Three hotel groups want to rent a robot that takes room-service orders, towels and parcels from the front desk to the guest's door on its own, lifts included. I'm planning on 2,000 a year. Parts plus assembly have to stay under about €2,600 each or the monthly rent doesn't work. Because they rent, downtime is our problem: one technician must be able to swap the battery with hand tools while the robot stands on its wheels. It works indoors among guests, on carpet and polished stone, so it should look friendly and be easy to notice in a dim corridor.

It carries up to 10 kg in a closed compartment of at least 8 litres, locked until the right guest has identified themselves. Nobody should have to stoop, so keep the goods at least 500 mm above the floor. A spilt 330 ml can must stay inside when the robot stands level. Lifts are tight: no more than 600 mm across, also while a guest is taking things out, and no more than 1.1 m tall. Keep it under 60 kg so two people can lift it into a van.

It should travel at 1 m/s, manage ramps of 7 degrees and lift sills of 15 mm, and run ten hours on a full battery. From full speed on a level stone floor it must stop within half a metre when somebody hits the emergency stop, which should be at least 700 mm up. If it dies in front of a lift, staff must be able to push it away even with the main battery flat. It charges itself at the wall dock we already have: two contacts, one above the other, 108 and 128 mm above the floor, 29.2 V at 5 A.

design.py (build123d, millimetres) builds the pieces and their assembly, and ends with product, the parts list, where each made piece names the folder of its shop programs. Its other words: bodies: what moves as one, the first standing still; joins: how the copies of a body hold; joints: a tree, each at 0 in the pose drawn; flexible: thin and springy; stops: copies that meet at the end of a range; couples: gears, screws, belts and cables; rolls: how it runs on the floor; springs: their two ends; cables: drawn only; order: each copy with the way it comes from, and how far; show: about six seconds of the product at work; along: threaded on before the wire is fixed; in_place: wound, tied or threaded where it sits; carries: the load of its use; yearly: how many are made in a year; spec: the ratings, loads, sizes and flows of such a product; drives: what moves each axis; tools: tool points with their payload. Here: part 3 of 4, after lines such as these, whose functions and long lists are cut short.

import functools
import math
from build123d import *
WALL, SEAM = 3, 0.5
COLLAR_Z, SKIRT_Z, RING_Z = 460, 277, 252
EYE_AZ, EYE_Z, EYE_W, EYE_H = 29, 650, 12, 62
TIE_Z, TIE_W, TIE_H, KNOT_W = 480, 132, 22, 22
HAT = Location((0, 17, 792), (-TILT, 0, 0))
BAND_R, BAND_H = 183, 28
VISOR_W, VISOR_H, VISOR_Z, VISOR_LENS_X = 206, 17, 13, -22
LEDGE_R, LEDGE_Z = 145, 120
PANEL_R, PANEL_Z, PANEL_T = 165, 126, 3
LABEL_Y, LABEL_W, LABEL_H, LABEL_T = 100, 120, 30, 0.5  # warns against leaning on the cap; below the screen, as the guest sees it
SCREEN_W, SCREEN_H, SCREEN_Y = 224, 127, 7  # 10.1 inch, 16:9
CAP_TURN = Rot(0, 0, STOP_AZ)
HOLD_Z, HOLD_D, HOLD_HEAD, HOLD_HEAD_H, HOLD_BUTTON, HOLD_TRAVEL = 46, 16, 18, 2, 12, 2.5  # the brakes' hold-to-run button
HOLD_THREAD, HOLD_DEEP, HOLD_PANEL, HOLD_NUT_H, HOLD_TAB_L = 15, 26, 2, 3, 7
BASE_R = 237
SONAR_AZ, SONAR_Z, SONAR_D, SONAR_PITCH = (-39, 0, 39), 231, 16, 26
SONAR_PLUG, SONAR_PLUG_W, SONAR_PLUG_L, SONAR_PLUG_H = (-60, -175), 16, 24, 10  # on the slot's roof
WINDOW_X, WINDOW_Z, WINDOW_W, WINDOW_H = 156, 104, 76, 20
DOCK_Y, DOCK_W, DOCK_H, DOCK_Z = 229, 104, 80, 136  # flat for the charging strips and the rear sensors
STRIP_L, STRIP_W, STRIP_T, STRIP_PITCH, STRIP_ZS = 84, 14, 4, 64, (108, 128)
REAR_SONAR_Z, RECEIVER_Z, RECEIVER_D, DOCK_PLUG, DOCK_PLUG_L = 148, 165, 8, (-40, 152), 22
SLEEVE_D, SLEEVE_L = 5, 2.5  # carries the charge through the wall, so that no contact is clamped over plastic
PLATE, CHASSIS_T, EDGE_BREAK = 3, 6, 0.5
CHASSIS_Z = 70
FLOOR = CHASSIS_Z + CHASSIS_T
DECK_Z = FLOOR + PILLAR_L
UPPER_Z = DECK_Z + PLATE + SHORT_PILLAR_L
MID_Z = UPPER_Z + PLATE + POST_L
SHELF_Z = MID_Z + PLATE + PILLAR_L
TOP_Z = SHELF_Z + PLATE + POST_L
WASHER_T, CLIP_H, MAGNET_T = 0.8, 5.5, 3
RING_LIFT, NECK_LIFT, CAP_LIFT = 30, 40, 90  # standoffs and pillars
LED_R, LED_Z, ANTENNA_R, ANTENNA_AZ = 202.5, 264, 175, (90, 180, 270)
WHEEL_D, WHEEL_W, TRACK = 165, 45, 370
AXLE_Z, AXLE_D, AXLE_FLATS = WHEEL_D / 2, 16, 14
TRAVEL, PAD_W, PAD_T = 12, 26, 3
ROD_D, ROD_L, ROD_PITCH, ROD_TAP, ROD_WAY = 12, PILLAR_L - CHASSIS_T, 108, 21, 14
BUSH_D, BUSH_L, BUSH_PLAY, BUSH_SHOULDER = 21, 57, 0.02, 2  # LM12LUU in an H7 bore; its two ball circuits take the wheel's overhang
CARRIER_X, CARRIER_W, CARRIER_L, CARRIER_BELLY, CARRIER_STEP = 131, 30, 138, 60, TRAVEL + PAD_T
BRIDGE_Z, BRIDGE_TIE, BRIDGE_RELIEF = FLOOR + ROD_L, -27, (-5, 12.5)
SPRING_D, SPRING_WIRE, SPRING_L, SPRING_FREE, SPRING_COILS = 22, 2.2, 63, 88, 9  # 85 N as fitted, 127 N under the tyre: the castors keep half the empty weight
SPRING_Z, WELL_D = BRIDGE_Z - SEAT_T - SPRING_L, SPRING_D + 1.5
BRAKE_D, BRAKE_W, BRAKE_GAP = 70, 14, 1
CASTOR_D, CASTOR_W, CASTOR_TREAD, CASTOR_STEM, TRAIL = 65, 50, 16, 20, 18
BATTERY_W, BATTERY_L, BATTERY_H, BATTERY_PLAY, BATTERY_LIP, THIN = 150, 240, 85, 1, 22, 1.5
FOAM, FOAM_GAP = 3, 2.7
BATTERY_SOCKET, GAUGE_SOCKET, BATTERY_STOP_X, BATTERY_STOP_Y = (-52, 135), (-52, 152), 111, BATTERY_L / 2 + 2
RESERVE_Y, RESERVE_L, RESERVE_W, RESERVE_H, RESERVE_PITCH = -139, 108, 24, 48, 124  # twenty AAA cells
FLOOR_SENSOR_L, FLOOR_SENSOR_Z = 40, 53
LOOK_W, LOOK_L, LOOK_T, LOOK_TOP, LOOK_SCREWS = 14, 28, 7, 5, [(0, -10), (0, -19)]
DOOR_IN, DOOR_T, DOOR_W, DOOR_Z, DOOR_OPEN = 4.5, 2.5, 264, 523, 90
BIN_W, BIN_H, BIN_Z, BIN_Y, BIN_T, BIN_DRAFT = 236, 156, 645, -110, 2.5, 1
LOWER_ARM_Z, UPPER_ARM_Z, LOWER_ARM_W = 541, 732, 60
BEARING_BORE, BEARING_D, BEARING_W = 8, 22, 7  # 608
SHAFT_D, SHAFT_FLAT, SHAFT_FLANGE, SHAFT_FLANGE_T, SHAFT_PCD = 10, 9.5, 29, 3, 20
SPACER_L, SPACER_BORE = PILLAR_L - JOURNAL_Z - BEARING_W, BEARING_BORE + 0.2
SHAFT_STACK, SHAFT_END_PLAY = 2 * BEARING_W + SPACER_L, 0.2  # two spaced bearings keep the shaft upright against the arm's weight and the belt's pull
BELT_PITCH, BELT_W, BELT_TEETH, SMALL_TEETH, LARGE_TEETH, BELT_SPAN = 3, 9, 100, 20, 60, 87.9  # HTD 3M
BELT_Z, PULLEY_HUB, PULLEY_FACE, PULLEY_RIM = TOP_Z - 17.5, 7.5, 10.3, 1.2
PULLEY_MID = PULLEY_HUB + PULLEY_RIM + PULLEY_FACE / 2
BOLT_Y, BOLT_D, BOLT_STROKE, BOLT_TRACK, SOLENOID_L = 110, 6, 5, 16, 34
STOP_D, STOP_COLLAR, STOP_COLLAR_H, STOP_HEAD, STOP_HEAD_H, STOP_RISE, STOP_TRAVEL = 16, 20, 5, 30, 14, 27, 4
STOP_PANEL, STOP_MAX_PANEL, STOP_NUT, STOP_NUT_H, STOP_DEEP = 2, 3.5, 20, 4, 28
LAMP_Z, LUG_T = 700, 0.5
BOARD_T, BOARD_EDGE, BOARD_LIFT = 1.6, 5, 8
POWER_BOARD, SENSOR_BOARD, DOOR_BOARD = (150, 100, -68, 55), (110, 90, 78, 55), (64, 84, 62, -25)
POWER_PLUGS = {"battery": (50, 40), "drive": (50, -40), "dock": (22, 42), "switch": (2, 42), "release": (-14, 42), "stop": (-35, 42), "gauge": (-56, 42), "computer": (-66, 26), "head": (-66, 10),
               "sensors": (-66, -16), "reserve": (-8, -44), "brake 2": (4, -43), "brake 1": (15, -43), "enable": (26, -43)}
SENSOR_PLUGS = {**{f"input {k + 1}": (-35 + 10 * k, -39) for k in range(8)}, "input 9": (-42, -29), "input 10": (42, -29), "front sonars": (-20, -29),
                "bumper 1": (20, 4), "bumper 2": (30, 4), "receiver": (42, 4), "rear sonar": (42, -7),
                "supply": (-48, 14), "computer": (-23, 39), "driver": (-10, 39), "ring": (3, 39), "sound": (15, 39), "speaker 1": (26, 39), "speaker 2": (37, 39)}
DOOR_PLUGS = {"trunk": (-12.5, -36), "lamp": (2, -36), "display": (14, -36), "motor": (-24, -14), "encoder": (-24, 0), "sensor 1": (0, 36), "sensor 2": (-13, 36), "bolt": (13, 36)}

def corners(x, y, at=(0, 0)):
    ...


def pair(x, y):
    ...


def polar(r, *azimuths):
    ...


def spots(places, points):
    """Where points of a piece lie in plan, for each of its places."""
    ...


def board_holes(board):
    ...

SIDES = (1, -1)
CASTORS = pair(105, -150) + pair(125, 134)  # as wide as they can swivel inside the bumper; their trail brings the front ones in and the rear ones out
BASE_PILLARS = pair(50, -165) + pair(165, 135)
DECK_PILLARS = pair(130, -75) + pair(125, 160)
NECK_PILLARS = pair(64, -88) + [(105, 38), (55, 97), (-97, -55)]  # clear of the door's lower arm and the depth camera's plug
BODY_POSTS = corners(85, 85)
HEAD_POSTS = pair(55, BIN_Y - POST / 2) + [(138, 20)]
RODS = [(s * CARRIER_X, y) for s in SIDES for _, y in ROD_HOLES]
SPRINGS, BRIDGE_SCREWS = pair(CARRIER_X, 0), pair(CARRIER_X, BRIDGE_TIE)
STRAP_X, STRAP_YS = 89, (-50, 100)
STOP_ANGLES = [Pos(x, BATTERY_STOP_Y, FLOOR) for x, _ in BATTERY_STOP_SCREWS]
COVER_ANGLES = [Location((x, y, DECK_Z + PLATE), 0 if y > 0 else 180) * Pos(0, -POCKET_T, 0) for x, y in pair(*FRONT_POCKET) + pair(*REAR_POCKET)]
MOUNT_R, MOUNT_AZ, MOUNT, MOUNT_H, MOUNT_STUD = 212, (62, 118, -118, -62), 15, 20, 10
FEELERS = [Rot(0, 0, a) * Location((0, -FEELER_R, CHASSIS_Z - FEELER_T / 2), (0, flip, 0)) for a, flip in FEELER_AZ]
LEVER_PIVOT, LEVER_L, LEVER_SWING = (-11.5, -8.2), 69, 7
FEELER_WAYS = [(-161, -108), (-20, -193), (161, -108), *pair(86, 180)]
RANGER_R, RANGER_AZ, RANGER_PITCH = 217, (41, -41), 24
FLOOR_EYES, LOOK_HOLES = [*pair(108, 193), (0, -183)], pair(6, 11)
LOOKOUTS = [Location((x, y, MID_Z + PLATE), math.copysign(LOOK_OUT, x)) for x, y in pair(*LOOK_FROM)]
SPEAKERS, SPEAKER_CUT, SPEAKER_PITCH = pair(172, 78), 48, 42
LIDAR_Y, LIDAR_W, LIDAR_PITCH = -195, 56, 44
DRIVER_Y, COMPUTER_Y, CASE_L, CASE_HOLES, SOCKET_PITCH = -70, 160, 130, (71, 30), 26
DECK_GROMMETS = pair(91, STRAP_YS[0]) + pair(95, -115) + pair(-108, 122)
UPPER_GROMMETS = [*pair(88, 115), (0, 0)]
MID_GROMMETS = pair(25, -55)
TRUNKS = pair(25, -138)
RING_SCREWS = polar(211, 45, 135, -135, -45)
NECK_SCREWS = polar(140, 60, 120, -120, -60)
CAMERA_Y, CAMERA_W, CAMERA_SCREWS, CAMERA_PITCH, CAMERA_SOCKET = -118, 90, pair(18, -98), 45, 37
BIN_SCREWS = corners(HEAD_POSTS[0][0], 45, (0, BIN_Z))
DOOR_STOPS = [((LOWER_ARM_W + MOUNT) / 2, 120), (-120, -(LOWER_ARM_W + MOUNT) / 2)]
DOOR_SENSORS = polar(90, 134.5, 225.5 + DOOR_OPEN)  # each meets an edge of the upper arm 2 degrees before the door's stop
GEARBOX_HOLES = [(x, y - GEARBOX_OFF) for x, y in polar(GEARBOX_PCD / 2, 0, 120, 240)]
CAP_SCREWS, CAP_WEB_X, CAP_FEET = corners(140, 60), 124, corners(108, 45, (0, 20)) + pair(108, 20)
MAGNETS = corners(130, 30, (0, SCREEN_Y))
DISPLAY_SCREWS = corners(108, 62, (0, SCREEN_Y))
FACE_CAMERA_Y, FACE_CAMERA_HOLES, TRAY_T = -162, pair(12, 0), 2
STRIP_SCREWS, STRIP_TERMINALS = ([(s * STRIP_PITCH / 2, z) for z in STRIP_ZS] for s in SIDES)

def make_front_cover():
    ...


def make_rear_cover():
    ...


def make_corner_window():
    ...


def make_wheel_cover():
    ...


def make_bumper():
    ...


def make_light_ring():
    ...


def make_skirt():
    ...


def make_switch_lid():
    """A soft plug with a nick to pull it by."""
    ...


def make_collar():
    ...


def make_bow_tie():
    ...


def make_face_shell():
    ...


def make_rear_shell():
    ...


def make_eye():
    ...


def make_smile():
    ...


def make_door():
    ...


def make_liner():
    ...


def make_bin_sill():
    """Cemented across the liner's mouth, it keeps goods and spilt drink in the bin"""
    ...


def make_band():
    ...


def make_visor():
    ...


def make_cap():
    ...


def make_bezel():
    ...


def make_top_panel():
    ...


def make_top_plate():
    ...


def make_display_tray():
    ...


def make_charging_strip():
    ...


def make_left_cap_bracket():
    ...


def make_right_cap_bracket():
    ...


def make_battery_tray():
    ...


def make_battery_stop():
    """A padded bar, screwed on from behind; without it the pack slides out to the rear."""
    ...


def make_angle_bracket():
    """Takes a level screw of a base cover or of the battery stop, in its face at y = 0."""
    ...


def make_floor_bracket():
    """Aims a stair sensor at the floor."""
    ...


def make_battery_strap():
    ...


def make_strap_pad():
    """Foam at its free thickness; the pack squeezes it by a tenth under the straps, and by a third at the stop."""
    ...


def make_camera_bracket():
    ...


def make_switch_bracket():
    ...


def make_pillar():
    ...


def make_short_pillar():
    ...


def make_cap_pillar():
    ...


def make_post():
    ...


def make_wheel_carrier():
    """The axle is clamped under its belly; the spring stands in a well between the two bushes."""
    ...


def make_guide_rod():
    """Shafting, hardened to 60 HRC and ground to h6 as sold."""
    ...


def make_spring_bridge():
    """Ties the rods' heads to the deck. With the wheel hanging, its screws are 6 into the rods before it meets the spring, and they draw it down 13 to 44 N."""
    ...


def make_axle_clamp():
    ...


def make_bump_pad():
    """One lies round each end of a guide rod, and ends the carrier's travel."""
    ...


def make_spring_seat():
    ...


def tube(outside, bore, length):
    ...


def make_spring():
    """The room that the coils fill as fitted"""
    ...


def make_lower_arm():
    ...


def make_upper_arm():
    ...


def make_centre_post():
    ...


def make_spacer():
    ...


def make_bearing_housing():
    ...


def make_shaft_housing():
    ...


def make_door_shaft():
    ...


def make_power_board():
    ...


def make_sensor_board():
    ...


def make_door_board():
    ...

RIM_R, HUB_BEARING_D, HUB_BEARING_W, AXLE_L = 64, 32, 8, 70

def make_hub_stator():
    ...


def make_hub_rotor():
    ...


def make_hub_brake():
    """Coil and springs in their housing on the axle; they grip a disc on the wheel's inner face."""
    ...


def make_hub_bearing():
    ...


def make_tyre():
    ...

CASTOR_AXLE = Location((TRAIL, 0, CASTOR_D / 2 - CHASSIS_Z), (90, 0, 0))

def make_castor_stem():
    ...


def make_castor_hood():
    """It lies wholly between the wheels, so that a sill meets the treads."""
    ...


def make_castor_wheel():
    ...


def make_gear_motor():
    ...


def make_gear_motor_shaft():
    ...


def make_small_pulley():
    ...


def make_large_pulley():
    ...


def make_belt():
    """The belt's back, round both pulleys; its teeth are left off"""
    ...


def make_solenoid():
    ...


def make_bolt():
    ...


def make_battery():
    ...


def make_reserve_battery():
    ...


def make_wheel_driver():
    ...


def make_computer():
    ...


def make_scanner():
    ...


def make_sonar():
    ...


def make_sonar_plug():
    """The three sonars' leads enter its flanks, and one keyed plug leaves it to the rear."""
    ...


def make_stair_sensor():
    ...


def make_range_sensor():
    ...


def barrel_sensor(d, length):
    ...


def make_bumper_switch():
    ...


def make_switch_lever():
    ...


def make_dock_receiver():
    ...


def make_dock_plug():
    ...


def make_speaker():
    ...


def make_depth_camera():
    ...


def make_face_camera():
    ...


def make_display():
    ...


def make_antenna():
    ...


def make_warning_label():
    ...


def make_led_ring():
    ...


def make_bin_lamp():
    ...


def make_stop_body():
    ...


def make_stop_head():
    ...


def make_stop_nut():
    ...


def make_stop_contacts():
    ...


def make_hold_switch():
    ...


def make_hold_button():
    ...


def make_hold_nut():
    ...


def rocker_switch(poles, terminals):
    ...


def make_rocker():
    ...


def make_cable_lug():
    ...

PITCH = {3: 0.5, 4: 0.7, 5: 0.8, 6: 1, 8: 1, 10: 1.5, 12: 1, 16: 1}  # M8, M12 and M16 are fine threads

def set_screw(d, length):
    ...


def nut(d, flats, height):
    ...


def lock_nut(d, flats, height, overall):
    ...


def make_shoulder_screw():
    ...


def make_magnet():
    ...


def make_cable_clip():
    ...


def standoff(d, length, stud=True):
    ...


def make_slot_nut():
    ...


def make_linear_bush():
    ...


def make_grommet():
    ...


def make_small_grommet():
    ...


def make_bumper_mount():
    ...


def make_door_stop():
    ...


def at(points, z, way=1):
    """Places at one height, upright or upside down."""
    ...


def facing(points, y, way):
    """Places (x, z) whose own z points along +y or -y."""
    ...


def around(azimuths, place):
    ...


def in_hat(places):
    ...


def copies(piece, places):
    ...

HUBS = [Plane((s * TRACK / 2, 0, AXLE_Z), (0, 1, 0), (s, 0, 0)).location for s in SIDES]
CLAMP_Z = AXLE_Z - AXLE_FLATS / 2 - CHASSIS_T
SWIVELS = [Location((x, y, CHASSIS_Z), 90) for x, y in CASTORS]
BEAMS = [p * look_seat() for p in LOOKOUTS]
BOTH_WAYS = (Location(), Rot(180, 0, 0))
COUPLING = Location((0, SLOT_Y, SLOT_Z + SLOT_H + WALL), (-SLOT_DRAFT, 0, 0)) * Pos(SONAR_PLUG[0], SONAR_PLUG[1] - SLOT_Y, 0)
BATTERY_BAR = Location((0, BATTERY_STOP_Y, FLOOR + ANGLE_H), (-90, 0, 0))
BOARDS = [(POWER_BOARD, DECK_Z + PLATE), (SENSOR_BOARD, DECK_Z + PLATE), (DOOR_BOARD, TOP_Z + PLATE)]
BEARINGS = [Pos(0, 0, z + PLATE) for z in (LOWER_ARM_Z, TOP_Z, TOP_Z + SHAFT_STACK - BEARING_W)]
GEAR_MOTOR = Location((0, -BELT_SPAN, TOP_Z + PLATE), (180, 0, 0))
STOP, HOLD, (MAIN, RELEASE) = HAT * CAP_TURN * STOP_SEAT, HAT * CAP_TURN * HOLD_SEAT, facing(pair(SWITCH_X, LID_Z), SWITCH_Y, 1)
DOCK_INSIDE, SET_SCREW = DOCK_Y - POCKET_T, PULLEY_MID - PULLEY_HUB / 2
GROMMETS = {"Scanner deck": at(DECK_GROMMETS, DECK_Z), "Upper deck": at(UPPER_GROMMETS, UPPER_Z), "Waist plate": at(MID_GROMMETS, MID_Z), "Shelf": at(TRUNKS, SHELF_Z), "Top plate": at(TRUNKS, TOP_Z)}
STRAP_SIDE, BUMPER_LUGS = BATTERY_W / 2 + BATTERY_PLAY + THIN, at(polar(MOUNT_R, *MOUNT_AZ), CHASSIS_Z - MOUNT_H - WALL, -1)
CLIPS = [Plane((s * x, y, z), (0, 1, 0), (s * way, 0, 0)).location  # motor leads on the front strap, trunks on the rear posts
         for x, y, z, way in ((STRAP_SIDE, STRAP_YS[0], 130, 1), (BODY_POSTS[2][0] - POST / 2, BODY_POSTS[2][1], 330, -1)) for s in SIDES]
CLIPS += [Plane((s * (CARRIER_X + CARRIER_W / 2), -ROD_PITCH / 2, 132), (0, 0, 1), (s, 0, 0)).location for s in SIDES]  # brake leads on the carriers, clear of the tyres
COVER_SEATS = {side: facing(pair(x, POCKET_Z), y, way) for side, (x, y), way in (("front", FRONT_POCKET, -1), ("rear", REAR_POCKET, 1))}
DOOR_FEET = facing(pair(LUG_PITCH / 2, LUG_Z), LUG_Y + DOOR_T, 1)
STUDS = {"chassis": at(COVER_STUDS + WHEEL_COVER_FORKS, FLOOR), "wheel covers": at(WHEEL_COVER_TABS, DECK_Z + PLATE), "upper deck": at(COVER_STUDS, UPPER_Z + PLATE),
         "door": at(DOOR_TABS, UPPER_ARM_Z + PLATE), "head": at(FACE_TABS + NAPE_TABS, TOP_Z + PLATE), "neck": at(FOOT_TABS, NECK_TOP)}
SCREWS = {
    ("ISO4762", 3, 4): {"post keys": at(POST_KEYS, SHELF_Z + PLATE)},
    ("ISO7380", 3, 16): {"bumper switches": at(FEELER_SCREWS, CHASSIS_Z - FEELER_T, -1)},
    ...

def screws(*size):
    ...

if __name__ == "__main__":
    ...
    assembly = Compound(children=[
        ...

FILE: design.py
        Pos(0, 0, TOP_Z) * make_top_plate(),  # Top plate-1
        *copies(make_pillar(), at(BASE_PILLARS, FLOOR) + at(NECK_PILLARS, MID_Z + PLATE)),  # Pillar
        *copies(make_short_pillar(), at(DECK_PILLARS, DECK_Z + PLATE)),  # Short pillar
        *copies(make_post(), at(BODY_POSTS, UPPER_Z + PLATE) + at(HEAD_POSTS, SHELF_Z + PLATE)),  # Post
        *copies(make_hub_stator(), HUBS),  # Hub stator
        *copies(make_hub_rotor(), HUBS),  # Hub rotor
        *copies(make_hub_brake(), HUBS),  # Hub brake
        *copies(make_hub_bearing(), [p * w * Pos(0, 0, 12) for p in HUBS for w in BOTH_WAYS]),  # Hub bearing
        *copies(make_tyre(), HUBS),  # Tyre
        *copies(make_wheel_carrier(), at(SPRINGS, FLOOR)),  # Wheel carrier
        *copies(make_axle_clamp(), at(SPRINGS, CLAMP_Z)),  # Axle clamp
        *copies(make_linear_bush(), at(RODS, FLOOR + CARRIER_STEP + BUSH_SHOULDER)),  # Linear bush
        *copies(make_guide_rod(), at(RODS, FLOOR)),  # Guide rod
        *copies(make_bump_pad(), at(RODS, FLOOR) + at(RODS, BRIDGE_Z - PAD_T)),  # Bump pad
        *copies(make_spring_seat(), at(SPRINGS, BRIDGE_Z, -1)),  # Spring seat
        *copies(make_spring(), at(SPRINGS, SPRING_Z)),  # Spring
        *copies(make_spring_bridge(), at(SPRINGS, BRIDGE_Z)),  # Spring bridge
        *copies(make_castor_stem(), SWIVELS),  # Castor stem
        *copies(make_castor_hood(), SWIVELS),  # Castor hood
        *copies(make_castor_wheel(), [p * CASTOR_AXLE * w for p in SWIVELS for w in BOTH_WAYS]),  # Castor wheel
        *copies(lock_nut(10, 16, 8.4, 11.4), at(CASTORS, FLOOR)),  # Lock nut M10
        Pos(0, 0, FLOOR) * make_battery_tray(),  # Battery tray-1
        Pos(0, 0, FLOOR + THIN) * make_battery(),  # Battery-1
        Pos(0, RESERVE_Y, FLOOR) * make_reserve_battery(),  # Reserve battery-1
        BATTERY_BAR * make_battery_stop(),  # Battery stop-1
        *copies(make_angle_bracket(), STOP_ANGLES + COVER_ANGLES),  # Angle bracket
        *copies(make_battery_strap(), [Pos(0, y, FLOOR) for y in STRAP_YS]),  # Battery strap
        *copies(make_strap_pad(), [Pos(0, y, FLOOR + THIN + BATTERY_H + FOAM_GAP - FOAM) for y in STRAP_YS] + [BATTERY_BAR * Pos(0, 0, -FOAM)]),  # Strap pad
        *copies(make_cable_clip(), CLIPS),  # Cable clip
        *copies(make_speaker(), at(SPEAKERS, DECK_Z)),  # Speaker
        *copies(make_floor_bracket(), LOOKOUTS),  # Floor bracket
        *copies(make_stair_sensor(), [p * Pos(0, 0, THIN / 2) for p in BEAMS]),  # Stair sensor
        *copies(barrel_sensor(12, FLOOR_SENSOR_L), at(FLOOR_EYES, FLOOR_SENSOR_Z)),  # Floor sensor
        *copies(make_range_sensor(), around(RANGER_AZ, Pos(0, -RANGER_R, FLOOR))),  # Range sensor
        *copies(make_bumper_switch(), FEELERS),  # Bumper switch
        *copies(make_switch_lever(), FEELERS),  # Switch lever
        *copies(make_small_grommet(), at(FEELER_WAYS, CHASSIS_Z)),  # Small grommet
        *copies(make_bumper_mount(), at(polar(MOUNT_R, *MOUNT_AZ), CHASSIS_Z)),  # Bumper mount
        Location() * make_bumper(),  # Bumper-1
        *copies(tube(9, 4.3, WASHER_T), BUMPER_LUGS + at(DOOR_STOPS, SHELF_Z + PLATE) + facing(BIN_SCREWS, BIN_Y + BIN_T, 1) + sum(COVER_SEATS.values(), [])),  # Washer
        *copies(tube(9, 3.2, WASHER_T), DOOR_FEET),  # Door washer

        *copies(lock_nut(4, 7, 3.2, 5), [p * Pos(0, 0, WASHER_T) for p in BUMPER_LUGS]),  # Lock nut M4
        Pos(0, LIDAR_Y, DECK_Z + PLATE) * make_scanner(),  # Scanner-1
        Pos(0, DRIVER_Y, DECK_Z + PLATE) * make_wheel_driver(),  # Wheel driver-1
        Pos(0, COMPUTER_Y, DECK_Z + PLATE) * make_computer(),  # Computer-1
        Pos(*POWER_BOARD[2:], DECK_Z + PLATE + BOARD_LIFT) * make_power_board(),  # Power board-1
        Pos(*SENSOR_BOARD[2:], DECK_Z + PLATE + BOARD_LIFT) * make_sensor_board(),  # Sensor board-1
        Pos(*DOOR_BOARD[2:], TOP_Z + PLATE + BOARD_LIFT) * make_door_board(),  # Door board-1
        *copies(standoff(3, BOARD_LIFT), [p for board, z in BOARDS for p in at(board_holes(board), z)]),  # Board standoff
        *copies(make_grommet(), sum(GROMMETS.values(), [])),  # Grommet
        *copies(make_shoulder_screw(), sum(STUDS.values(), [])),  # Shoulder screw
        Location() * make_front_cover(),  # Front cover-1
        Location() * make_rear_cover(),  # Rear cover-1
        *copies(make_wheel_cover(), around((0, 180), Location())),  # Wheel cover
        *copies(make_corner_window(), [Location(), Location((0, 0, 2 * WINDOW_Z), (0, 180, 0))]),  # Corner window
        *copies(make_sonar(), around(SONAR_AZ, Location((0, 13 - BASE_R, SONAR_Z), (90, 0, 0))) + facing([(0, REAR_SONAR_Z)], DOCK_Y - 12, 1)),  # Sonar
        COUPLING * make_sonar_plug(),  # Sonar plug-1
        *copies(make_dock_receiver(), facing([(0, RECEIVER_Z)], DOCK_INSIDE, 1)),  # Dock receiver
        *copies(make_dock_plug(), facing([DOCK_PLUG], DOCK_INSIDE, -1)),  # Dock plug
        *copies(make_charging_strip(), facing([(0, z) for z in STRIP_ZS], DOCK_Y, 1)),  # Charging strip
        *copies(tube(SLEEVE_D, 3.2, SLEEVE_L), facing(STRIP_TERMINALS, DOCK_Y, -1)),  # Contact sleeve
        *copies(make_cable_lug(), facing(STRIP_TERMINALS, DOCK_Y - SLEEVE_L, -1)),  # Cable lug
        MAIN * rocker_switch(1, 2),  # Main switch-1
        MAIN * make_rocker(),  # Main rocker-1
        RELEASE * rocker_switch(2, 3),  # Release switch-1
        RELEASE * make_rocker(),  # Release rocker-1
        *copies(standoff(3, RING_LIFT), at(RING_SCREWS, UPPER_Z + PLATE)),  # Ring standoff
        Location() * make_light_ring(),  # Light ring-1
        Location() * make_led_ring(),  # LED ring-1
        Location() * make_skirt(),  # Skirt-1
        Pos(0, 0, MID_Z) * make_switch_bracket(),  # Switch bracket-1
        STOP * make_stop_body(),  # Stop switch-1
        STOP * make_stop_head(),  # Stop plunger-1
        STOP * Pos(0, 0, STOP_PANEL - WALL) * make_stop_nut(),  # Stop nut-1
        STOP * make_stop_contacts(),  # Stop contacts-1
        HOLD * make_hold_switch(),  # Hold switch-1
        HOLD * make_hold_button(),  # Hold button-1
        HOLD * Pos(0, 0, HOLD_PANEL - WALL) * make_hold_nut(),  # Hold nut-1
        Location() * make_switch_lid(),  # Switch lid-1
        *copies(standoff(4, NECK_LIFT, stud=False), at(NECK_SCREWS, COLLAR_Z + WALL)),  # Neck standoff
        Pos(0, 0, MID_Z + PLATE) * make_camera_bracket(),  # Camera bracket-1
        Location((0, CAMERA_Y, TIE_Z), (90, 0, 0)) * make_depth_camera(),  # Depth camera-1
        Location() * make_collar(),  # Collar-1
        Location() * make_bow_tie(),  # Bow tie-1
        Location() * make_face_shell(),  # Face shell-1
        Location() * make_rear_shell(),  # Rear shell-1
        *copies(make_eye(), around((EYE_AZ, -EYE_AZ), Location())),  # Eye
        Location() * make_smile(),  # Smile-1
        Location() * make_liner(),  # Liner-1
        Location() * make_bin_sill(),  # Bin sill-1
        *copies(make_slot_nut(), facing(BIN_SCREWS, BIN_Y - 1.8, 1)),  # Slot nut
        Location((0, BIN_Y + BIN_T, LAMP_Z), (-90, 0, 0)) * make_bin_lamp(),  # Bin lamp-1
        Location() * make_door(),  # Door-1
        Pos(0, 0, LOWER_ARM_Z) * make_lower_arm(),  # Lower arm-1
        Pos(0, 0, UPPER_ARM_Z) * make_upper_arm(),  # Upper arm-1
        Pos(0, 0, MID_Z + PLATE) * make_centre_post(),  # Centre post-1
        Pos(0, 0, SHELF_Z - SPACER_L) * make_spacer(),  # Spacer-1
        Pos(0, 0, TOP_Z + PLATE + BEARING_W) * make_spacer(),  # Spacer-2
        Pos(0, 0, UPPER_ARM_Z + PLATE) * make_door_shaft(),  # Door shaft-1
        BEARINGS[0] * make_bearing_housing(),  # Bearing housing-1
        BEARINGS[1] * make_shaft_housing(),  # Shaft housing-1
        *copies(tube(12.5, BEARING_BORE, BEARING_W), BEARINGS),  # Inner ring
        *copies(tube(BEARING_D, 12.6, BEARING_W), BEARINGS),  # Outer ring
        Pos(0, 0, TOP_Z + PLATE + SHAFT_STACK) * tube(12, 4.3, 1),  # Large washer-1
        *copies(make_door_stop(), at(DOOR_STOPS, SHELF_Z)),  # Door stop
        GEAR_MOTOR * make_gear_motor(),  # Gear motor-1
        GEAR_MOTOR * make_gear_motor_shaft(),  # Gear motor shaft-1
        Location((0, -BELT_SPAN, BELT_Z + PULLEY_MID), (180, 0, 0)) * make_small_pulley(),  # Small pulley-1
        Pos(0, 0, BELT_Z - PULLEY_MID) * make_large_pulley(),  # Large pulley-1
        Location((0, -BELT_SPAN - 6.5, BELT_Z + SET_SCREW), (90, 0, 0)) * set_screw(3, 4),  # Set screw M3-1
        Location((0, SHAFT_FLAT - SHAFT_D / 2 + 10, BELT_Z - SET_SCREW), (-90, 0, 0)) * set_screw(5, 10),  # Set screw M5-1
        Pos(0, 0, BELT_Z) * make_belt(),  # Belt-1
        Pos(0, BOLT_Y, TOP_Z) * make_solenoid(),  # Solenoid-1
        Pos(0, BOLT_Y, TOP_Z) * make_bolt(),  # Solenoid plunger-1
        *copies(barrel_sensor(8, 50), at(DOOR_SENSORS, UPPER_ARM_Z + PLATE + 1.5)),  # Door sensor
        *copies(nut(8, 13, 4), at(DOOR_SENSORS, TOP_Z + PLATE) + at(DOOR_SENSORS, TOP_Z, -1)),  # Nut M8
        *copies(nut(12, 18, 6), at(FLOOR_EYES, FLOOR) + at(FLOOR_EYES, CHASSIS_Z, -1) + facing([(0, LAMP_Z)], BIN_Y, -1) + at([(0, BOLT_Y)], TOP_Z + PLATE)),  # Nut M12
        Location() * make_left_cap_bracket(),  # Left cap bracket-1
        Location() * make_right_cap_bracket(),  # Right cap bracket-1
        HAT * make_band(),  # Band-1
        HAT * make_visor(),  # Visor-1
        HAT * Pos(VISOR_LENS_X, FACE_CAMERA_Y, BAND_H - WALL) * make_face_camera(),  # Face camera-1
        *copies(make_antenna(), in_hat(around(ANTENNA_AZ, Pos(0, -ANTENNA_R, BAND_H)))),  # Antenna
        *copies(make_cap_pillar(), in_hat(at(CAP_SCREWS, BAND_H))),  # Cap pillar
        HAT * Pos(0, 0, LEDGE_Z - TRAY_T) * make_display_tray(),  # Display tray-1
        HAT * Pos(0, SCREEN_Y, LEDGE_Z) * make_display(),  # Display-1
        HAT * CAP_TURN * make_cap(),  # Cap-1
        HAT * make_bezel(),  # Bezel-1
        HAT * Pos(0, 0, PANEL_Z) * make_top_panel(),  # Top panel-1
        HAT * Pos(0, LABEL_Y, PANEL_Z + PANEL_T) * make_warning_label(),  # Warning label-1
        *copies(make_magnet(), in_hat(at(MAGNETS, LEDGE_Z) + at(MAGNETS, LEDGE_Z + MAGNET_T))),  # Magnet
        *screws("ISO4762", 3, 4),  # Screw M3x4
        *screws("ISO7380", 3, 5),  # Screw M3x5
        *screws("ISO7380", 3, 6),  # Screw M3x6
        *screws("ISO7380", 3, 8),  # Screw M3x8
        *screws("ISO7380", 3, 16),  # Screw M3x16
        *screws("ISO7380", 4, 6),  # Screw M4x6
        *screws("ISO7380", 4, 8),  # Screw M4x8
        *screws("ISO7380", 4, 12),  # Screw M4x12
        *screws("ISO7380", 5, 10),  # Screw M5x10
        *screws("ISO7380", 5, 12),  # Screw M5x12
        *screws("ISO7380", 6, 14),  # Screw M6x14
        *screws("ISO7380", 6, 16),  # Screw M6x16
        *screws("ISO4762", 6, 20),  # Screw M6x20
        *screws("ISO7380", 6, 25),  # Screw M6x25
    ])


# ---- The product
def some(name, first, last=None):
    """Copies 1 to first, or first to last."""
    return [f"{name}-{k}" for k in (range(first, last + 1) if last else range(1, first + 1))]


def fixing(*uses):
    """The names of the screws that hold these things."""
    return [f"Screw M{d}x{length}-{k}" for (_, d, length), groups in SCREWS.items()
            for k, use in enumerate((u for u, places in groups.items() for _ in places), 1) if use in uses]


def numbered(name, groups, group):
    return [f"{name}-{k}" for k, g in enumerate((g for g, places in groups.items() for _ in places), 1) if g == group]


def grommets(plate):
    return numbered("Grommet", GROMMETS, plate)


def shoulder_screws(use):
    return numbered("Shoulder screw", STUDS, use)


def made(material, finish, *names):
    return {n: {"folder": n.lower().replace(" ", "_"), "material": material, "finish": finish} for n in names}


def bought(what, material, finish, grams, *threads):
    return {"bought": what, "material": material, "finish": finish, "grams": grams, **({"threads": list(threads)} if threads else {})}


def thread(d, z0, z1, male=False, where=(0, 0)):
    return {"male": male, "d": d, "pitch": PITCH[d], "from": [*where, z0], "to": [*where, z1]}


def hub_thread(d, bore, hub):
    return {"male": False, "d": d, "pitch": PITCH[d], "from": [0, bore / 2, PULLEY_HUB / 2], "to": [0, hub / 2, PULLEY_HUB / 2]}


def spacer_entry(d, length, grams):
    return bought(f"male-female hexagon standoff M{d} x {length} + {2 * d}, brass", "brass", "brass", grams, thread(d, 0, -2 * d, True), thread(d, length, length - 2 * d))


def put(names, way=(0, 0, 1), travel=40):
    return {"put": [names] if isinstance(names, str) else names, "from": list(way), "travel": travel}


def aside(name, way, travel, *steps):
    """A group that is built on the bench and then put in."""
    return [{"group": name, "steps": list(steps)}, put("@" + name, way, travel)]


def hinge(name, body, where, axis, **more):
    return {"name": name, "type": "hinge", "on": body, "moves": name, "at": list(where), "axis": list(axis), **more}


def slide(name, where, axis, low, high, **more):
    return {"name": name, "type": "slide", "on": "frame", "moves": name, "at": list(where), "axis": list(axis), "range": [low, high], **more}


def cable(d, *points, first="frame", carried=2, finish="black rubber"):
    """So many points at its start are carried by the first body, the rest by the frame."""
    ways = [Vector(points[min(k + 1, len(points) - 1)]) - Vector(points[max(k - 1, 0)]) for k in range(len(points))]
    for k, (a, b) in enumerate(zip(points, points[1:])):
        if tuple(a[:2]) == tuple(b[:2]):  # upright runs stay straight
            ways[k] = ways[k + 1] = Vector(b) - Vector(a)
    return {"d": d, "finish": finish, "through": [[first if k < carried else "frame", list(p), list(w.normalized())] for k, (p, w) in enumerate(zip(points, ways))]}


def through(hole, z, dx=0, dy=0):
    """Up through a grommet, beside the other cables in it."""
    return [(hole[0] + dx, hole[1] + dy, z + dz) for dz in (-8, PLATE + 8)]


def plug(k, name, rise=20):
    """Down into a socket of one of the boards."""
    (board, z), (x, y) = BOARDS[k], (POWER_PLUGS, SENSOR_PLUGS, DOOR_PLUGS)[k][name]
    return [(board[2] + x, board[3] + y, z + BOARD_LIFT + BOARD_T + dz) for dz in (rise, 1)]


def socket(y, side, k, z):
    """Socket k, from -1 to 1, in one end of a finned case."""
    return side * (CASE_L / 2 - 2), y + k * SOCKET_PITCH, z


def clipped(k):
    """Up through cable clip k."""
    x, y, z = (CLIPS[k - 1] * Pos(0, 0, CLIP_H)).position
    return [(x, y, z + dz) for dz in (-8, 8)]


def trunk(k):
    """From under the upper deck, up the left (1) or right (2) side, to above the top plate."""
    s = SIDES[k - 1]
    return [*through(UPPER_GROMMETS[k - 1], UPPER_Z, -2 * s, -2 * s), (s * 72, 103, 288), *clipped(k + 2), (s * 55, 35, 390), (s * 31, -40, 424), *through(MID_GROMMETS[k - 1], MID_Z, 3 * s),
            (s * 26, -88, 514), (s * 25, -125, 528), *through(TRUNKS[k - 1], SHELF_Z, 2 * s), *through(TRUNKS[k - 1], TOP_Z, 2 * s)]


def on(place, x, y, z):
    return tuple((place * Pos(x, y, z)).position)


def hat(x, y, z):
    return on(HAT, x, y, z)


def sonar_plug(x, y):
    return on(COUPLING, x, y, SONAR_PLUG_H / 2)


def low_sensor(k, *start):
    """From a sensor on the chassis, through the deck, to input k of the sensor board."""
    s = 1 if k > 4 else -1
    dx, dy = corners(2.5, 2.5)[k % 4]
    behind_pillar = [(s * 28, -142, 134), (s * 76, -134, 142)] if abs(start[-1][0]) < BASE_PILLARS[0][0] else []
    return cable(3, *start, *behind_pillar, *through(DECK_GROMMETS[2 + (s < 0)], DECK_Z, dx, dy), (s * 80 + dx, -88, 218 + dy), (40 + 8 * k, -20, 222 + dy), *plug(1, f"input {k}"))


def feeler_lead(k):
    """From bumper switch k, in a bow under the chassis and up through its grommet."""
    (x, y), (u, v) = spots(FEELERS, [(22, -4)])[k - 1], FEELER_WAYS[k - 1]
    return [(x, y, CHASSIS_Z - 7), (x, y, CHASSIS_Z - 9), ((x + u) / 2, (y + v) / 2, CHASSIS_Z - 18), (u, v, CHASSIS_Z - 7), (u, v, 118)]


def service_loop(s, step=0):
    """Slack behind the battery, so that the rear cover draws back 200 before it is unplugged."""
    return [(s * x, y, z) for x, y, z in ((22 - step, 162, 140), (14 - step, 160, 102), (28, 192 + step, 88), (66, 196 + step, 104), (94 + step, 158, 138))]


def front_loop():
    """Slack over the wheel driver, so that the front cover draws off 300 before it is unplugged."""
    return [(x, y, SONAR_Z + 1) for x, y in ((-40, -140), (10, -140), (66, -140), (84, -124), (66, -108), (0, -108), (-66, -108), (-84, -92), (-66, -76), (0, -72), (36, -46), (50, 4))]


HUB_MOTOR = "brushless hub servo motor 6.5 inch, 24 V 150 W, 5 N m, Hall sensors, 1024-line encoder and built-in power-off brake 5 N m, 6 W"
CASTOR = "quiet double castor, open 65 mm polyurethane wheels on ball bearings, M10 stem, 50 kg"
DOOR_MOTOR = "gear motor 37 mm, 12 V, 35 rpm, 0.7 N m, encoder"
SOLENOID = "tubular solenoid lock 12 V 5 W, stroke 5, spring return"
STOP_SWITCH = "emergency stop button 16 mm, 30 mm head, twist release, 2 NC"
FEELER = "microswitch with a 70 mm roller arm, trips at 3 of 8.5 mm, gold contacts, 0.1 A 30 V, spring return"
MAIN_SWITCH, RELEASE_SWITCH = (f"snap-in round rocker switch 23 mm, {kind}, 10 A 30 V DC" for kind in ("on-off", "two poles, on-on"))
HOLD_SWITCH = "panel push button 16 mm, momentary, flush, 3 A"
ABOVE, BELOW, AHEAD, BEHIND, ACROSS = (0, 0, 1), (0, 0, -1), (0, -1, 0), (0, 1, 0), (1, 0, 0)
HAT_UP, HAT_DOWN, HAT_BACK = tuple(Plane(HAT).z_dir), tuple(-Plane(HAT).z_dir), tuple(Plane(HAT).y_dir)
STOP_OUT, STOP_IN = tuple(Plane(STOP).z_dir), tuple(-Plane(STOP).z_dir)
WHEELS = [("left", 1, 1), ("right", 2, -1)]
PC_Z, DRIVER_Z = DECK_Z + PLATE + 22, DECK_Z + PLATE + 14  # heights of their sockets
BRAKE_X = (TRACK - WHEEL_W - BRAKE_W) / 2 - BRAKE_GAP

product = {
    "name": "Hotel delivery robot",
    "yearly": 2000,
    "pieces": {
        **made("mild steel S235", "zinc steel", "Chassis", "Scanner deck", "Upper deck", "Waist plate", "Neck ring", "Shelf", "Top plate", "Axle clamp", "Spring bridge", "Battery tray",
               "Battery strap", "Battery stop", "Angle bracket", "Floor bracket", "Switch bracket", "Camera bracket", "Lower arm", "Upper arm", "Left cap bracket", "Right cap bracket"),
        **made("aluminium 5052-H32", "aluminium", "Display tray"),
        **made("aluminium 6063-T6", "aluminium", "Post"),
        **made("aluminium 6061-T6", "aluminium", "Wheel carrier", "Spring seat", "Bearing housing", "Shaft housing", "Cap pillar"),
        **made("free-cutting steel 11SMnPb30", "zinc steel", "Pillar", "Short pillar"),
        **made("free-cutting steel 11SMnPb30", "blackened steel", "Centre post", "Spacer", "Door shaft"),
        **made("hardened shaft steel", "ground steel", "Guide rod"),
        **made("spring steel", "steel", "Spring"),
        **made("rubber", "black rubber", "Bump pad"),
        **made("foam", "black rubber", "Strap pad"),
        **made("brass C260", "nickel", "Charging strip"),
        **made("FR4", "green plastic", "Power board", "Sensor board", "Door board"),
        **made("PC-ABS", "white plastic", "Front cover", "Rear cover"),
        **made("PC-ABS", "black plastic", "Bumper"),
        **made("ABS", "white plastic", "Face shell", "Rear shell", "Door", "Liner", "Bin sill"),
        **made("TPE", "white plastic", "Switch lid"),
        **made("ABS", "#43155a paint", "Skirt", "Collar", "Cap"),
        **made("ABS", "#8c8e8a plastic", "Wheel cover"),
        **made("ABS", "#29272b plastic", "Band"),
        **made("ABS", "black plastic", "Bezel", "Eye", "Smile"),
        **made("PC", "#0e0c10 plastic", "Bow tie", "Visor"),  # smoked, not opaque
        **made("PC", "#2e1216 plastic", "Corner window"),  # clear to infrared
        **made("PC", "#3f6dff plastic", "Light ring"),  # milky, and blue only when lit
        **made("acrylic", "black plastic", "Top panel"),
        "Hub stator": bought(HUB_MOTOR, "steel", "steel", 1500),
        "Hub rotor": bought(HUB_MOTOR, "aluminium", "aluminium", 1150),
        "Hub brake": bought(HUB_MOTOR, "steel", "blackened steel", 350),
        "Hub bearing": bought(HUB_MOTOR, "steel", "steel", 25),
        "Tyre": bought(HUB_MOTOR, "rubber", "dark grey rubber", 420),
        "Castor stem": bought(CASTOR, "zinc steel", "zinc steel", 25, thread(10, 0, CASTOR_STEM, True)),
        "Castor hood": bought(CASTOR, "pa6", "black plastic", 30),
        "Castor wheel": bought(CASTOR, "pa6", "dark grey plastic", 40),
        "Linear bush": bought("linear ball bush 12 x 21 x 57, long, 657 N", "bearing steel", "ground steel", 80),
        "Battery": bought("LiFePO4 battery pack 25.6 V 20 Ah with BMS protection, thermistor, coulomb-counting gauge on CAN, 30 A blade fuse, XT60 socket and pull loop", "ABS", "blue plastic", 5200),
        "Reserve battery": bought("NiMH standby battery pack 24 V 0.8 Ah on a steel foot, with resettable fuse and keyed socket", "steel", "green plastic", 300),
        "Wheel driver": bought("two-channel hub servo driver 24 V, 2 x 15 A, CAN, enable input", "aluminium", "black paint", 430),
        "Computer": bought("fanless computer 12 V 15 W with CAN and inertial unit", "aluminium", "dark grey paint", 750),
        "Scanner": bought("laser scanner 25 m, 5 V 2 W, USB", "PC", "black plastic", 120, *[thread(3, 0, 6, where=p) for p in corners(LIDAR_PITCH / 2, LIDAR_PITCH / 2)]),
        "Sonar": bought("ultrasonic range module 40 kHz, 5 V, three wires", "FR4", "black plastic", 9),
        "Sonar plug": bought("three-way sensor splitter with a keyed five-pole plug, on an adhesive foot", "pa66", "black plastic", 4),
        "Dock receiver": bought("infrared beacon receiver module 38 kHz, 5 V", "PC", "black plastic", 2),
        "Dock plug": bought("keyed two-pole plug and socket XT30 on an adhesive foot, 15 A", "pa66", "yellow plastic", 3),
        "Range sensor": bought("infrared range sensor 5 V, 80 cm", "ABS", "black plastic", 8),
        "Floor sensor": bought("time-of-flight distance sensor M12 x 1, 1 m, 5 V", "brass", "nickel", 22, thread(12, 0, FLOOR_SENSOR_L, True)),
        "Stair sensor": bought("time-of-flight distance module 940 nm, 4 m, 50 readings a second, 5 V", "aluminium", "black paint", 6, *[thread(3, 0, 5, where=p) for p in LOOK_SCREWS]),
        "Door sensor": bought("inductive proximity switch M8 x 1, 12 V, NPN", "brass", "nickel", 15, thread(8, 0, 50, True)),
        "Bumper switch": bought(FEELER, "pbt", "black plastic", 1.6),
        "Switch lever": bought(FEELER, "stainless steel 301", "stainless steel", 0.3),
        "Speaker": bought("voice speaker 2 inch, square flange, 8 ohm, 5 W", "zinc steel", "black paint", 106),
        "Depth camera": bought("depth camera module 5 V 2 W, USB", "aluminium", "black paint", 90, *[thread(3, 0, 6, where=p) for p in pair(CAMERA_PITCH / 2, 0)]),
        "Face camera": bought("camera module 5 V 1 W, USB", "aluminium", "black paint", 20, *[thread(3, 0, -6, where=p) for p in FACE_CAMERA_HOLES]),
        "Display": bought("10.1 inch touch display with tablet board and radios, 12 V 8 W", "aluminium", "#1552d8 plastic", 650, *[thread(3, 0, 5, where=(x, y - SCREEN_Y)) for x, y in DISPLAY_SCREWS]),  # blue only when lit
        "Antenna": bought("self-adhesive antenna 50 x 10, 700 to 2700 MHz", "FR4", "black plastic", 2),
        "Warning label": bought("self-adhesive printed warning label 120 x 30, 'Do not lean: robot can tip over', with pictogram", "PC", "yellow plastic", 2),
        "LED ring": bought("self-adhesive LED strip 8 mm wide, 5 V 4 W, blue", "silicone", "white plastic", 35),
        "Bin lamp": bought("threaded panel lamp M12 x 1, white LED, 12 V 0.5 W", "PC", "clear", 5, thread(12, 0, -14, True)),
        "Stop switch": bought(STOP_SWITCH, "pa6", "black plastic", 5, thread(STOP_D, -9.5, -0.5, True)),
        "Stop plunger": bought(STOP_SWITCH, "pa6", "red plastic", 6),
        "Stop nut": bought(STOP_SWITCH, "pa6", "grey plastic", 1.5, thread(STOP_D, -5.9, -STOP_PANEL)),
        "Stop contacts": bought(STOP_SWITCH, "pa6", "grey plastic", 5),
        "Hold switch": bought(HOLD_SWITCH, "stainless steel 304", "stainless steel", 13.7, thread(HOLD_D, 0, -HOLD_THREAD, True)),
        "Hold button": bought(HOLD_SWITCH, "stainless steel 304", "stainless steel", 2.3),
        "Hold nut": bought(HOLD_SWITCH, "nickel brass", "nickel", 2.4, thread(HOLD_D, -HOLD_PANEL, -HOLD_PANEL - HOLD_NUT_H)),
        "Main switch": bought(MAIN_SWITCH, "pa6", "black plastic", 6),
        "Main rocker": bought(MAIN_SWITCH, "pc", "black plastic", 2.5),
        "Release switch": bought(RELEASE_SWITCH, "pa6", "black plastic", 6),
        "Release rocker": bought(RELEASE_SWITCH, "pc", "yellow plastic", 2.5),
        "Contact sleeve": bought("brass spacer 3.2 x 5 x 2.5, nickel plated", "brass", "nickel", 0.3),
        "Cable lug": bought("solder tag M3", "brass", "tin", 0.5),
        "Gear motor": bought(DOOR_MOTOR, "steel", "zinc steel", 175, *[thread(3, 0, -4, where=p) for p in GEARBOX_HOLES]),
        "Gear motor shaft": bought(DOOR_MOTOR, "steel", "steel", 7),
        "Small pulley": bought("timing pulley HTD 3M, 20 teeth, 9 mm belt, bore 6", "aluminium 6061", "aluminium", 11, hub_thread(3, 6, 14)),
        "Large pulley": bought("timing pulley HTD 3M, 60 teeth, 9 mm belt, bore 10", "aluminium 6061", "aluminium", 99, hub_thread(5, SHAFT_D, 33)),
        "Belt": {**bought(f"timing belt round-tooth 3 mm, 9 wide, endless, 300 long, {BELT_TEETH} teeth", "rubber", "black rubber", 6), "flexible": True},
        "Solenoid": bought(SOLENOID, "steel", "zinc steel", 95, thread(12, 0, 10, True)),
        "Solenoid plunger": bought(SOLENOID, "steel", "steel", 13),
        "Bumper mount": bought("soft rubber bobbin mount 15 x 20, 40 Shore A, two studs M4 x 10", "rubber", "black rubber", 8, thread(4, 0, MOUNT_STUD, True), thread(4, -MOUNT_H, -MOUNT_H - MOUNT_STUD, True)),
        "Door stop": bought("rubber stop buffer 15 x 15, tapped M4 x 5", "rubber", "black rubber", 5, thread(4, 0, -5)),
        "Cable clip": bought("self-adhesive nylon clip for a 6 mm cable", "pa66", "black plastic", 0.7),
        "Grommet": bought("nylon snap bushing for a 20 mm hole in a 3 mm panel", "pa66", "black plastic", 1),
        "Small grommet": bought("nylon snap bushing for a 10 mm hole in a 6 mm panel", "pa66", "black plastic", 0.5),
        "Board standoff": spacer_entry(3, BOARD_LIFT, 2),
        "Ring standoff": spacer_entry(3, RING_LIFT, 7),
        "Neck standoff": bought("female-female hexagon standoff M4 x 40, brass", "brass", "brass", 13, thread(4, 0, 8), thread(4, NECK_LIFT, NECK_LIFT - 8)),
        "Shoulder screw": bought("slotted pan head screw with shoulder, DIN 923 M3 x 5", "zinc steel", "zinc steel", 1, thread(3, 0, -4.5, True)),
        "Slot nut": bought("slide-in nut M4 with sprung ball, for the 6 mm slot of a 20 x 20 profile", "zinc steel", "zinc steel", 2, thread(4, 1, -3.2)),
        "Washer": {"bought": "ISO7089 M4"},
        "Magnet": {"bought": "MAGNET 6x3"},
        "Large washer": bought("large washer M4, ISO 7093", "zinc steel", "zinc steel", 0.8),
        "Door washer": bought("large washer M3, ISO 7093", "zinc steel", "zinc steel", 0.35),
        "Inner ring": {"bought": "BEARING 608"},
        "Outer ring": {"bought": "BEARING 608"},
        "Nut M8": {"bought": "ISO4035 M8x1"},
        "Lock nut M4": {"bought": "ISO10511 M4"},
        "Lock nut M10": {"bought": "ISO7040 M10"},
        "Nut M12": {"bought": "ISO4035 M12x1"},
        "Set screw M3": {"bought": "ISO4026 M3x4"},
        "Set screw M5": {"bought": "ISO4026 M5x10"},
        **{f"Screw M{d}x{length}": {"bought": f"{standard} M{d}x{length}"} for standard, d, length in SCREWS},
    },
    "bodies": {
        "frame": ["Chassis-1"],  # with the bumper, which floats 8 mm every way on its rubber mounts and so works the feelers
        **{f"{side} carrier": [f"Wheel carrier-{k}", f"Hub stator-{k}", f"Hub brake-{k}", f"Axle clamp-{k}", f"Cable clip-{k + 4}", *some("Linear bush", 2 * k - 1, 2 * k), *fixing(f"{side} clamp")]
           for side, k, _ in WHEELS},
        **{f"{side} wheel": [f"Hub rotor-{k}", f"Tyre-{k}", *some("Hub bearing", 2 * k - 1, 2 * k)] for side, k, _ in WHEELS},
        **{f"swivel {k}": [f"Castor hood-{k}"] for k in range(1, 5)},
        **{f"castor {k}": [f"Castor wheel-{k}"] for k in range(1, 9)},
        **{f"feeler {k}": [f"Switch lever-{k}"] for k in range(1, 6)},
        "door": ["Door-1", "Lower arm-1", "Upper arm-1", "Door shaft-1", "Bearing housing-1", "Outer ring-1", *some("Inner ring", 2, 3), "Spacer-2", "Large washer-1",
                 "Large pulley-1", "Set screw M5-1", *some("Door washer", 2), *shoulder_screws("door"), *fixing("lower housing", "door shaft", "shaft end", "door foot")],
        "door motor": ["Gear motor shaft-1", "Small pulley-1", "Set screw M3-1"],
        "bolt": ["Solenoid plunger-1"],
        "stop button": ["Stop plunger-1"],
        "hold button": ["Hold button-1"],
        "main switch": ["Main rocker-1"],
        "release switch": ["Release rocker-1"],
    },
    "joins": [
        *[[f"Linear bush-{k}", f"Wheel carrier-{(k + 1) // 2}", "glue"] for k in range(1, 5)],  # on a shoulder, with retaining compound
        *[[f"Outer ring-{k}", f"{host} housing-1", "press"] for k, host in enumerate(("Bearing", "Shaft", "Shaft"), 1)],  # a transition fit; the rings are shut in between shoulder and plate
        ["Switch lid-1", "Skirt-1", "snap"],
        *[[c, "Switch bracket-1", "snap"] for c in ("Main switch-1", "Release switch-1")],
        *[[c, "Rear cover-1", "glue"] for c in ("Sonar-4", "Dock receiver-1", "Dock plug-1")],
        ["Strap pad-3", "Battery stop-1", "glue"], ["Bin sill-1", "Liner-1", "glue"],
        *[[c, "Chassis-1", "snap"] for c in some("Small grommet", 5)],
        *[[c, f"{plate}-1", "snap"] for plate in GROMMETS for c in grommets(plate)],
        *[[c, host, "glue"] for c, host in zip(some("Cable clip", 6), ("Battery strap-1", "Battery strap-1", "Post-3", "Post-4", *some("Wheel carrier", 2)))],
        *[[f"Strap pad-{k}", f"Battery strap-{k}", "glue"] for k in (1, 2)],
        *[[c, "Chassis-1", "glue"] for c in some("Bump pad", 4)],
        *[[f"Bump pad-{k + 4}", f"Spring bridge-{(k + 1) // 2}", "glue"] for k in range(1, 5)],
        *[[c, "Front cover-1", "glue"] for c in some("Corner window", 2) + some("Sonar", 3) + ["Sonar plug-1"]],
        *[[c, "Face shell-1", "glue"] for c in some("Eye", 2) + ["Smile-1"]],
        *[[c, "Band-1", "glue"] for c in some("Antenna", 3) + ["Visor-1"]],
        ["LED ring-1", "Light ring-1", "glue"], ["Bow tie-1", "Collar-1", "glue"], ["Bezel-1", "Cap-1", "glue"], ["Warning label-1", "Top panel-1", "glue"],
        *[join for k in range(1, 5) for join in ([f"Magnet-{k}", "Display tray-1", "glue"], [f"Magnet-{k + 4}", "Top panel-1", "glue"], [f"Magnet-{k + 4}", f"Magnet-{k}", "magnet"])],
    ],
    "joints": [
        *[slide(f"{side} carrier", (s * CARRIER_X, ROD_PITCH / 2, FLOOR + ROD_L / 2), ABOVE, -TRAVEL, TRAVEL) for side, _, s in WHEELS],
        *[hinge(f"{side} wheel", f"{side} carrier", (s * TRACK / 2, 0, AXLE_Z), ACROSS) for side, _, s in WHEELS],
        *[hinge(f"swivel {k}", "frame", (x, y, CHASSIS_Z), ABOVE) for k, (x, y) in enumerate(CASTORS, 1)],
        *[hinge(f"castor {2 * k - e}", f"swivel {k}", (x, y + TRAIL, CASTOR_D / 2), ACROSS) for k, (x, y) in enumerate(CASTORS, 1) for e in (1, 0)],
        *[hinge(f"feeler {k}", "frame", (p * Pos(*LEVER_PIVOT)).position, Plane(p).z_dir, range=[0, LEVER_SWING]) for k, p in enumerate(FEELERS, 1)],
        hinge("door", "frame", (0, 0, LOWER_ARM_Z), ABOVE, range=[0, DOOR_OPEN], after={"bolt": BOLT_STROKE}),
        hinge("door motor", "frame", (0, -BELT_SPAN, TOP_Z), ABOVE),
        *[hinge(f"{name.lower()} switch", "frame", p.position, ACROSS, range=[-20, 0], holds_by=[f"{name} switch-1", f"{name} rocker-1"]) for name, p in (("Main", MAIN), ("Release", RELEASE))],
        slide("bolt", (0, BOLT_Y, UPPER_ARM_Z), ABOVE, 0, BOLT_STROKE),
        slide("stop button", STOP.position, STOP_IN, 0, STOP_TRAVEL, holds_by=["Stop switch-1", "Stop plunger-1"]),
        slide("hold button", HOLD.position, STOP_IN, 0, HOLD_TRAVEL),
    ],
    "stops": [
        *[{"joint": f"{side} carrier", "at": end, "between": [f"Wheel carrier-{k}", f"Bump pad-{2 * k + above}"]} for side, k, _ in WHEELS for end, above in ((-TRAVEL, 0), (TRAVEL, 4))],
        *[{"joint": "door", "at": a, "between": ["Lower arm-1", f"Door stop-{k}"]} for k, a in ((1, 0), (2, DOOR_OPEN))],
        *[{"joint": "bolt", "at": a, "between": ["Solenoid plunger-1", "Solenoid-1"]} for a in (0, BOLT_STROKE)],
    ],
    "couples": [{"follows": "door motor", "drive": "door", "between": ["Small pulley-1", "Large pulley-1"], "belt": "Belt-1"}],
    "springs": [{"copy": f"Spring-{k}", "from": [f"{side} carrier", [s * CARRIER_X, 0, SPRING_Z]], "to": ["frame", [s * CARRIER_X, 0, SPRING_Z + SPRING_L]]} for side, k, s in WHEELS],
    "rolls": {"along": AHEAD, "wheels": [*[[f"{side} wheel", f"Tyre-{k}"] for side, k, _ in WHEELS], *[[f"castor {k}", f"Castor wheel-{k}"] for k in range(1, 9)]]},

    "drives": [
        *[{"joint": f"{side} wheel", "by": [f"Hub stator-{k}", f"Hub rotor-{k}"], "rated": 5, "peak": 12, "speed": 700, "brake": True} for side, k, _ in WHEELS],
        {"joint": "door", "by": ["Gear motor-1", "Gear motor shaft-1"], "rated": 1.5, "peak": 2, "speed": 45},  # the driver limits the current
        {"joint": "bolt", "by": ["Solenoid-1", "Solenoid plunger-1"], "rated": 2, "peak": 8, "speed": 50},
    ],
    "tools": [{"on": "Liner-1", "at": [0, 20, BIN_Z - BIN_H / 2], "payload_kg": 10}],
    "carries": [{"on": ["Liner-1"], "newtons": 100}],
    # Rails
    #   25.6 V, 30 A fuse in the pack: battery to power board. Drive branch: a 30 A DC relay to the wheel driver, 2 x 12 A at peak. Logic branch: 5 A fuse and main switch.
    #     The pack's gauge counts the charge in and out, and reports state of charge, current and cell voltages on CAN; the robot goes to its dock at 20%.
    #   Stop loop, 25.6 V, 1.5 A: contact 2 of the emergency stop lies between the two poles of the release switch, so it cuts the brakes' supply in both of that switch's positions.
    #     "Drive": the main switch feeds the loop, and the loop feeds the brake relay, the driver's enable input and precharge, the door drives' converter and,
    #       through contact 1, the coils of the drive relay and the brake relay. Either contact alone halts and brakes the wheels.
    #       The sensor board closes the relays only after a start on the screen, with the driver precharged; it refuses if the drive rail stayed up during the stop.
    #     "Push": all those are dead, and the loop feeds only the hold button on the cap, which opens the brakes for as long as it is pressed. A diode keeps that current from the relays.
    #   24 V, 0.8 Ah, 1 A fuse: the reserve battery feeds "push" beside the pack, so a robot with its pack shut off or a fuse blown can be pushed for over an hour. The dock keeps it full.
    #   Brakes, 2 x 0.25 A: springs close them without power. They stop the laden robot from 1 m/s in 0.3 m on polished stone (grip 0.4), and hold it on 7 degrees.
    #     The inertial unit slows it to 0.5 m/s on a ramp, so that the stop downhill is no longer.
    #   29.2 V, 5 A from the dock: charging strips, fuse and two diodes to the battery; a resistor drains the diodes' leakage, so the bare strips are dead. The sensor board measures the dock's voltage.
    #   12 V, 3 A: computer, display and the door board's logic. 12 V, 3 A behind the stop: door motor and bolt. 5 V, 3 A: sensor board, its sensors, light ring and amplifier.
    # Loads and inputs
    #   Hub motors with Hall sensors and encoders: wheel driver, one cable each through the axle. Brakes: power board, a lead each. CAN links computer, sensor board, wheel driver, battery and door board.
    #   Emergency stop and hold button: power board, one lead of six cores. Main switch, release switch and reserve battery: power board, a lead each.
    #   Sonars, range, stair and floor sensors, dock receiver, bumper switches, light ring, speakers: sensor board. Scanner and depth camera: USB of the computer.
    #   Scanner, sonars and cameras guard at speed; the bumper's stroke suits the 0.1 m/s at which the robot reverses and docks.
    #   The stair sensors see an edge 0.83 m before the castors reach it; with 0.1 s to react, the laden stop takes 0.4 m, or 0.5 m at a grip of 0.3.
    #   The floor sensors, under the nose and behind each rear castor, guard at the crawl, where it takes 15 mm.
    #   Gear motor and its encoder, solenoid, door sensors, bin lamp: door board. Face camera and antennas: the display's board, on Ethernet to the computer.
    "cables": [
        *[cable(6, (s * (TRACK / 2 - AXLE_L + 2), 0, AXLE_Z), (s * 110, 0, AXLE_Z), (s * 93, -3, 91), (s * 85, -22, 101), (s * 84, -43, 107), *clipped(k),
                *through(DECK_GROMMETS[k - 1], DECK_Z, -4 * s), (s * 92, -68, 205), (s * 84, -91, 197), socket(DRIVER_Y, s, -1, DRIVER_Z), first=f"{side} carrier") for side, k, s in WHEELS],
        *[cable(3, (s * BRAKE_X, 0, AXLE_Z + BRAKE_D / 2), (s * BRAKE_X, 0, AXLE_Z + BRAKE_D / 2 + 3), (s * 152, -16, 133), *[on(CLIPS[k + 3], 0, s * dy, CLIP_H) for dy in (-10, 0, 10)],
                (s * 142, -84, 126), (s * 120, -86, 118), (s * 100, -62, 132), *through(DECK_GROMMETS[k - 1], DECK_Z, 4 * s), (s * 84, -24, 206), (40 * s - 30, -8, 212), *plug(0, f"brake {k}"),
                first=f"{side} carrier", carried=6) for side, k, s in WHEELS],
        cable(3, *[(GAUGE_SOCKET[0], BATTERY_L / 2 + dy, GAUGE_SOCKET[1]) for dy in (-2, 6)], (-72, 138, 151), (-94, 124, 152), *through(DECK_GROMMETS[4], DECK_Z, 5, -3), (-102, 108, 200), (-110, 99, 214),
              *plug(0, "gauge")),
        *[cable(1.6, *[(-RESERVE_L / 2 - dx, RESERVE_Y - core, FLOOR + RESERVE_H - 10) for dx in (-2, 12)], (-90 - core, -130, 130), *through(DECK_GROMMETS[3], DECK_Z, -2.5 - core, -2.5),
                *[(x - core, y, z) for x, y, z in ((-100, -100, 210), (-104, -50, 222), (-88, -4, 220), *plug(0, "reserve"))], finish=f"{colour} plastic") for core, colour in ((1, "red"), (-1, "black"))],
        cable(7, *[(BATTERY_SOCKET[0], BATTERY_L / 2 + dy, BATTERY_SOCKET[1]) for dy in (-2, 14)], (-80, 152, 133), (-106, 130, 144), *through(DECK_GROMMETS[4], DECK_Z, -2, -3),
              (-103, 117, 207), (-78, 106, 226), (-40, 98, 226), *plug(0, "battery"), finish="red plastic"),
        cable(6, (-30, DRIVER_Y + 47, DRIVER_Z), (-29, -10, 198), (-24, -2, 222), *plug(0, "drive"), finish="red plastic"),
        cable(3, (0, DRIVER_Y + 47, DRIVER_Z), (-2, -10, 194), (-18, -4, 206), (-36, 4, 213), *plug(0, "enable")),
        *[cable(2.5, (x - 12, DOCK_Y - SLEEVE_L - LUG_T, z), (x - 16 + dx, 218, z + 3), (x - 22 + dx, 216, 142), (DOCK_PLUG[0] - 5.5, 220 + dx, DOCK_PLUG[1]))
          for (x, z), dx in zip(STRIP_TERMINALS, (-3, 0))],
        cable(5, *[(DOCK_PLUG[0], DOCK_INSIDE - DOCK_PLUG_L - dy, DOCK_PLUG[1]) for dy in (0, 14)], *service_loop(-1), *through(DECK_GROMMETS[4], DECK_Z, 3, 3), (-96, 116, 208), (-66, 102, 216),
              *plug(0, "dock")),
        *[cable(3, (0, y, z), (4, y - 20, z - 2), *service_loop(1, step), *through(DECK_GROMMETS[5], DECK_Z, step - 4, 3), (112 + step, 104, 212), (118 + step, 76, 216), *plug(1, name))
          for name, y, z, step in (("rear sonar", DOCK_Y - 19, REAR_SONAR_Z, 0), ("receiver", DOCK_INSIDE - 8, RECEIVER_Z, 4))],
        *[cable(2.5, (x, y - 20, 194), (x, y - 32, 204), (0.75 * x, 42, 224), (108, 76, 222), *plug(1, f"speaker {k}")) for k, (x, y) in zip((2, 1), SPEAKERS)],
        *[cable(2.5, *[on(p, 0, 0, z) for z in (2, -6)], (s * 50, -100, 496), (s * 46, -70, 492), (s * 36, -52, 486), *through(MID_GROMMETS[s < 0], MID_Z, s, 5.5)[::-1], (s * 14, -62, 410), (s * 4, -14, 300),
                *through(UPPER_GROMMETS[2], UPPER_Z, 0, -3 * s)[::-1], *way, *plug(1, f"input {k}"))
          for k, p, s, way in zip((8, 1), BEAMS, SIDES, ([(20, -2, 221), (60, -2, 230), (100, 8, 222)], [(12, 7, 218), (32, 13, 216)]))],
        low_sensor(5, (*FLOOR_EYES[2], FLOOR_SENSOR_Z + FLOOR_SENSOR_L), (*FLOOR_EYES[2], 118)),
        *[cable(3, (x, y, FLOOR_SENSOR_Z + FLOOR_SENSOR_L), (x, y, 100), (s * 124, 166, 130), (s * 122, 134, 146), *through(DECK_GROMMETS[4 + (s > 0)], DECK_Z, 6.5 * s, 0.5), *way, *plug(1, f"input {k}"))
          for k, (x, y), s, way in zip((10, 9), FLOOR_EYES, SIDES, ([(128, 106, 214), (130, 50, 220)], [(-114, 112, 214), (-84, 84, 224), (10, 36, 226)]))],
        *[low_sensor(k, (x, y, WINDOW_Z + 8), (x, y, 122), (0.75 * x, -130, 146)) for k, (x, y) in zip((7, 2), polar(RANGER_R, *RANGER_AZ))],
        *[low_sensor(k, *feeler_lead(switch), *way) for k, switch, way in ((3, 1, [(-124, -114, 142)]), (4, 2, []), (6, 3, [(124, -114, 142)]))],
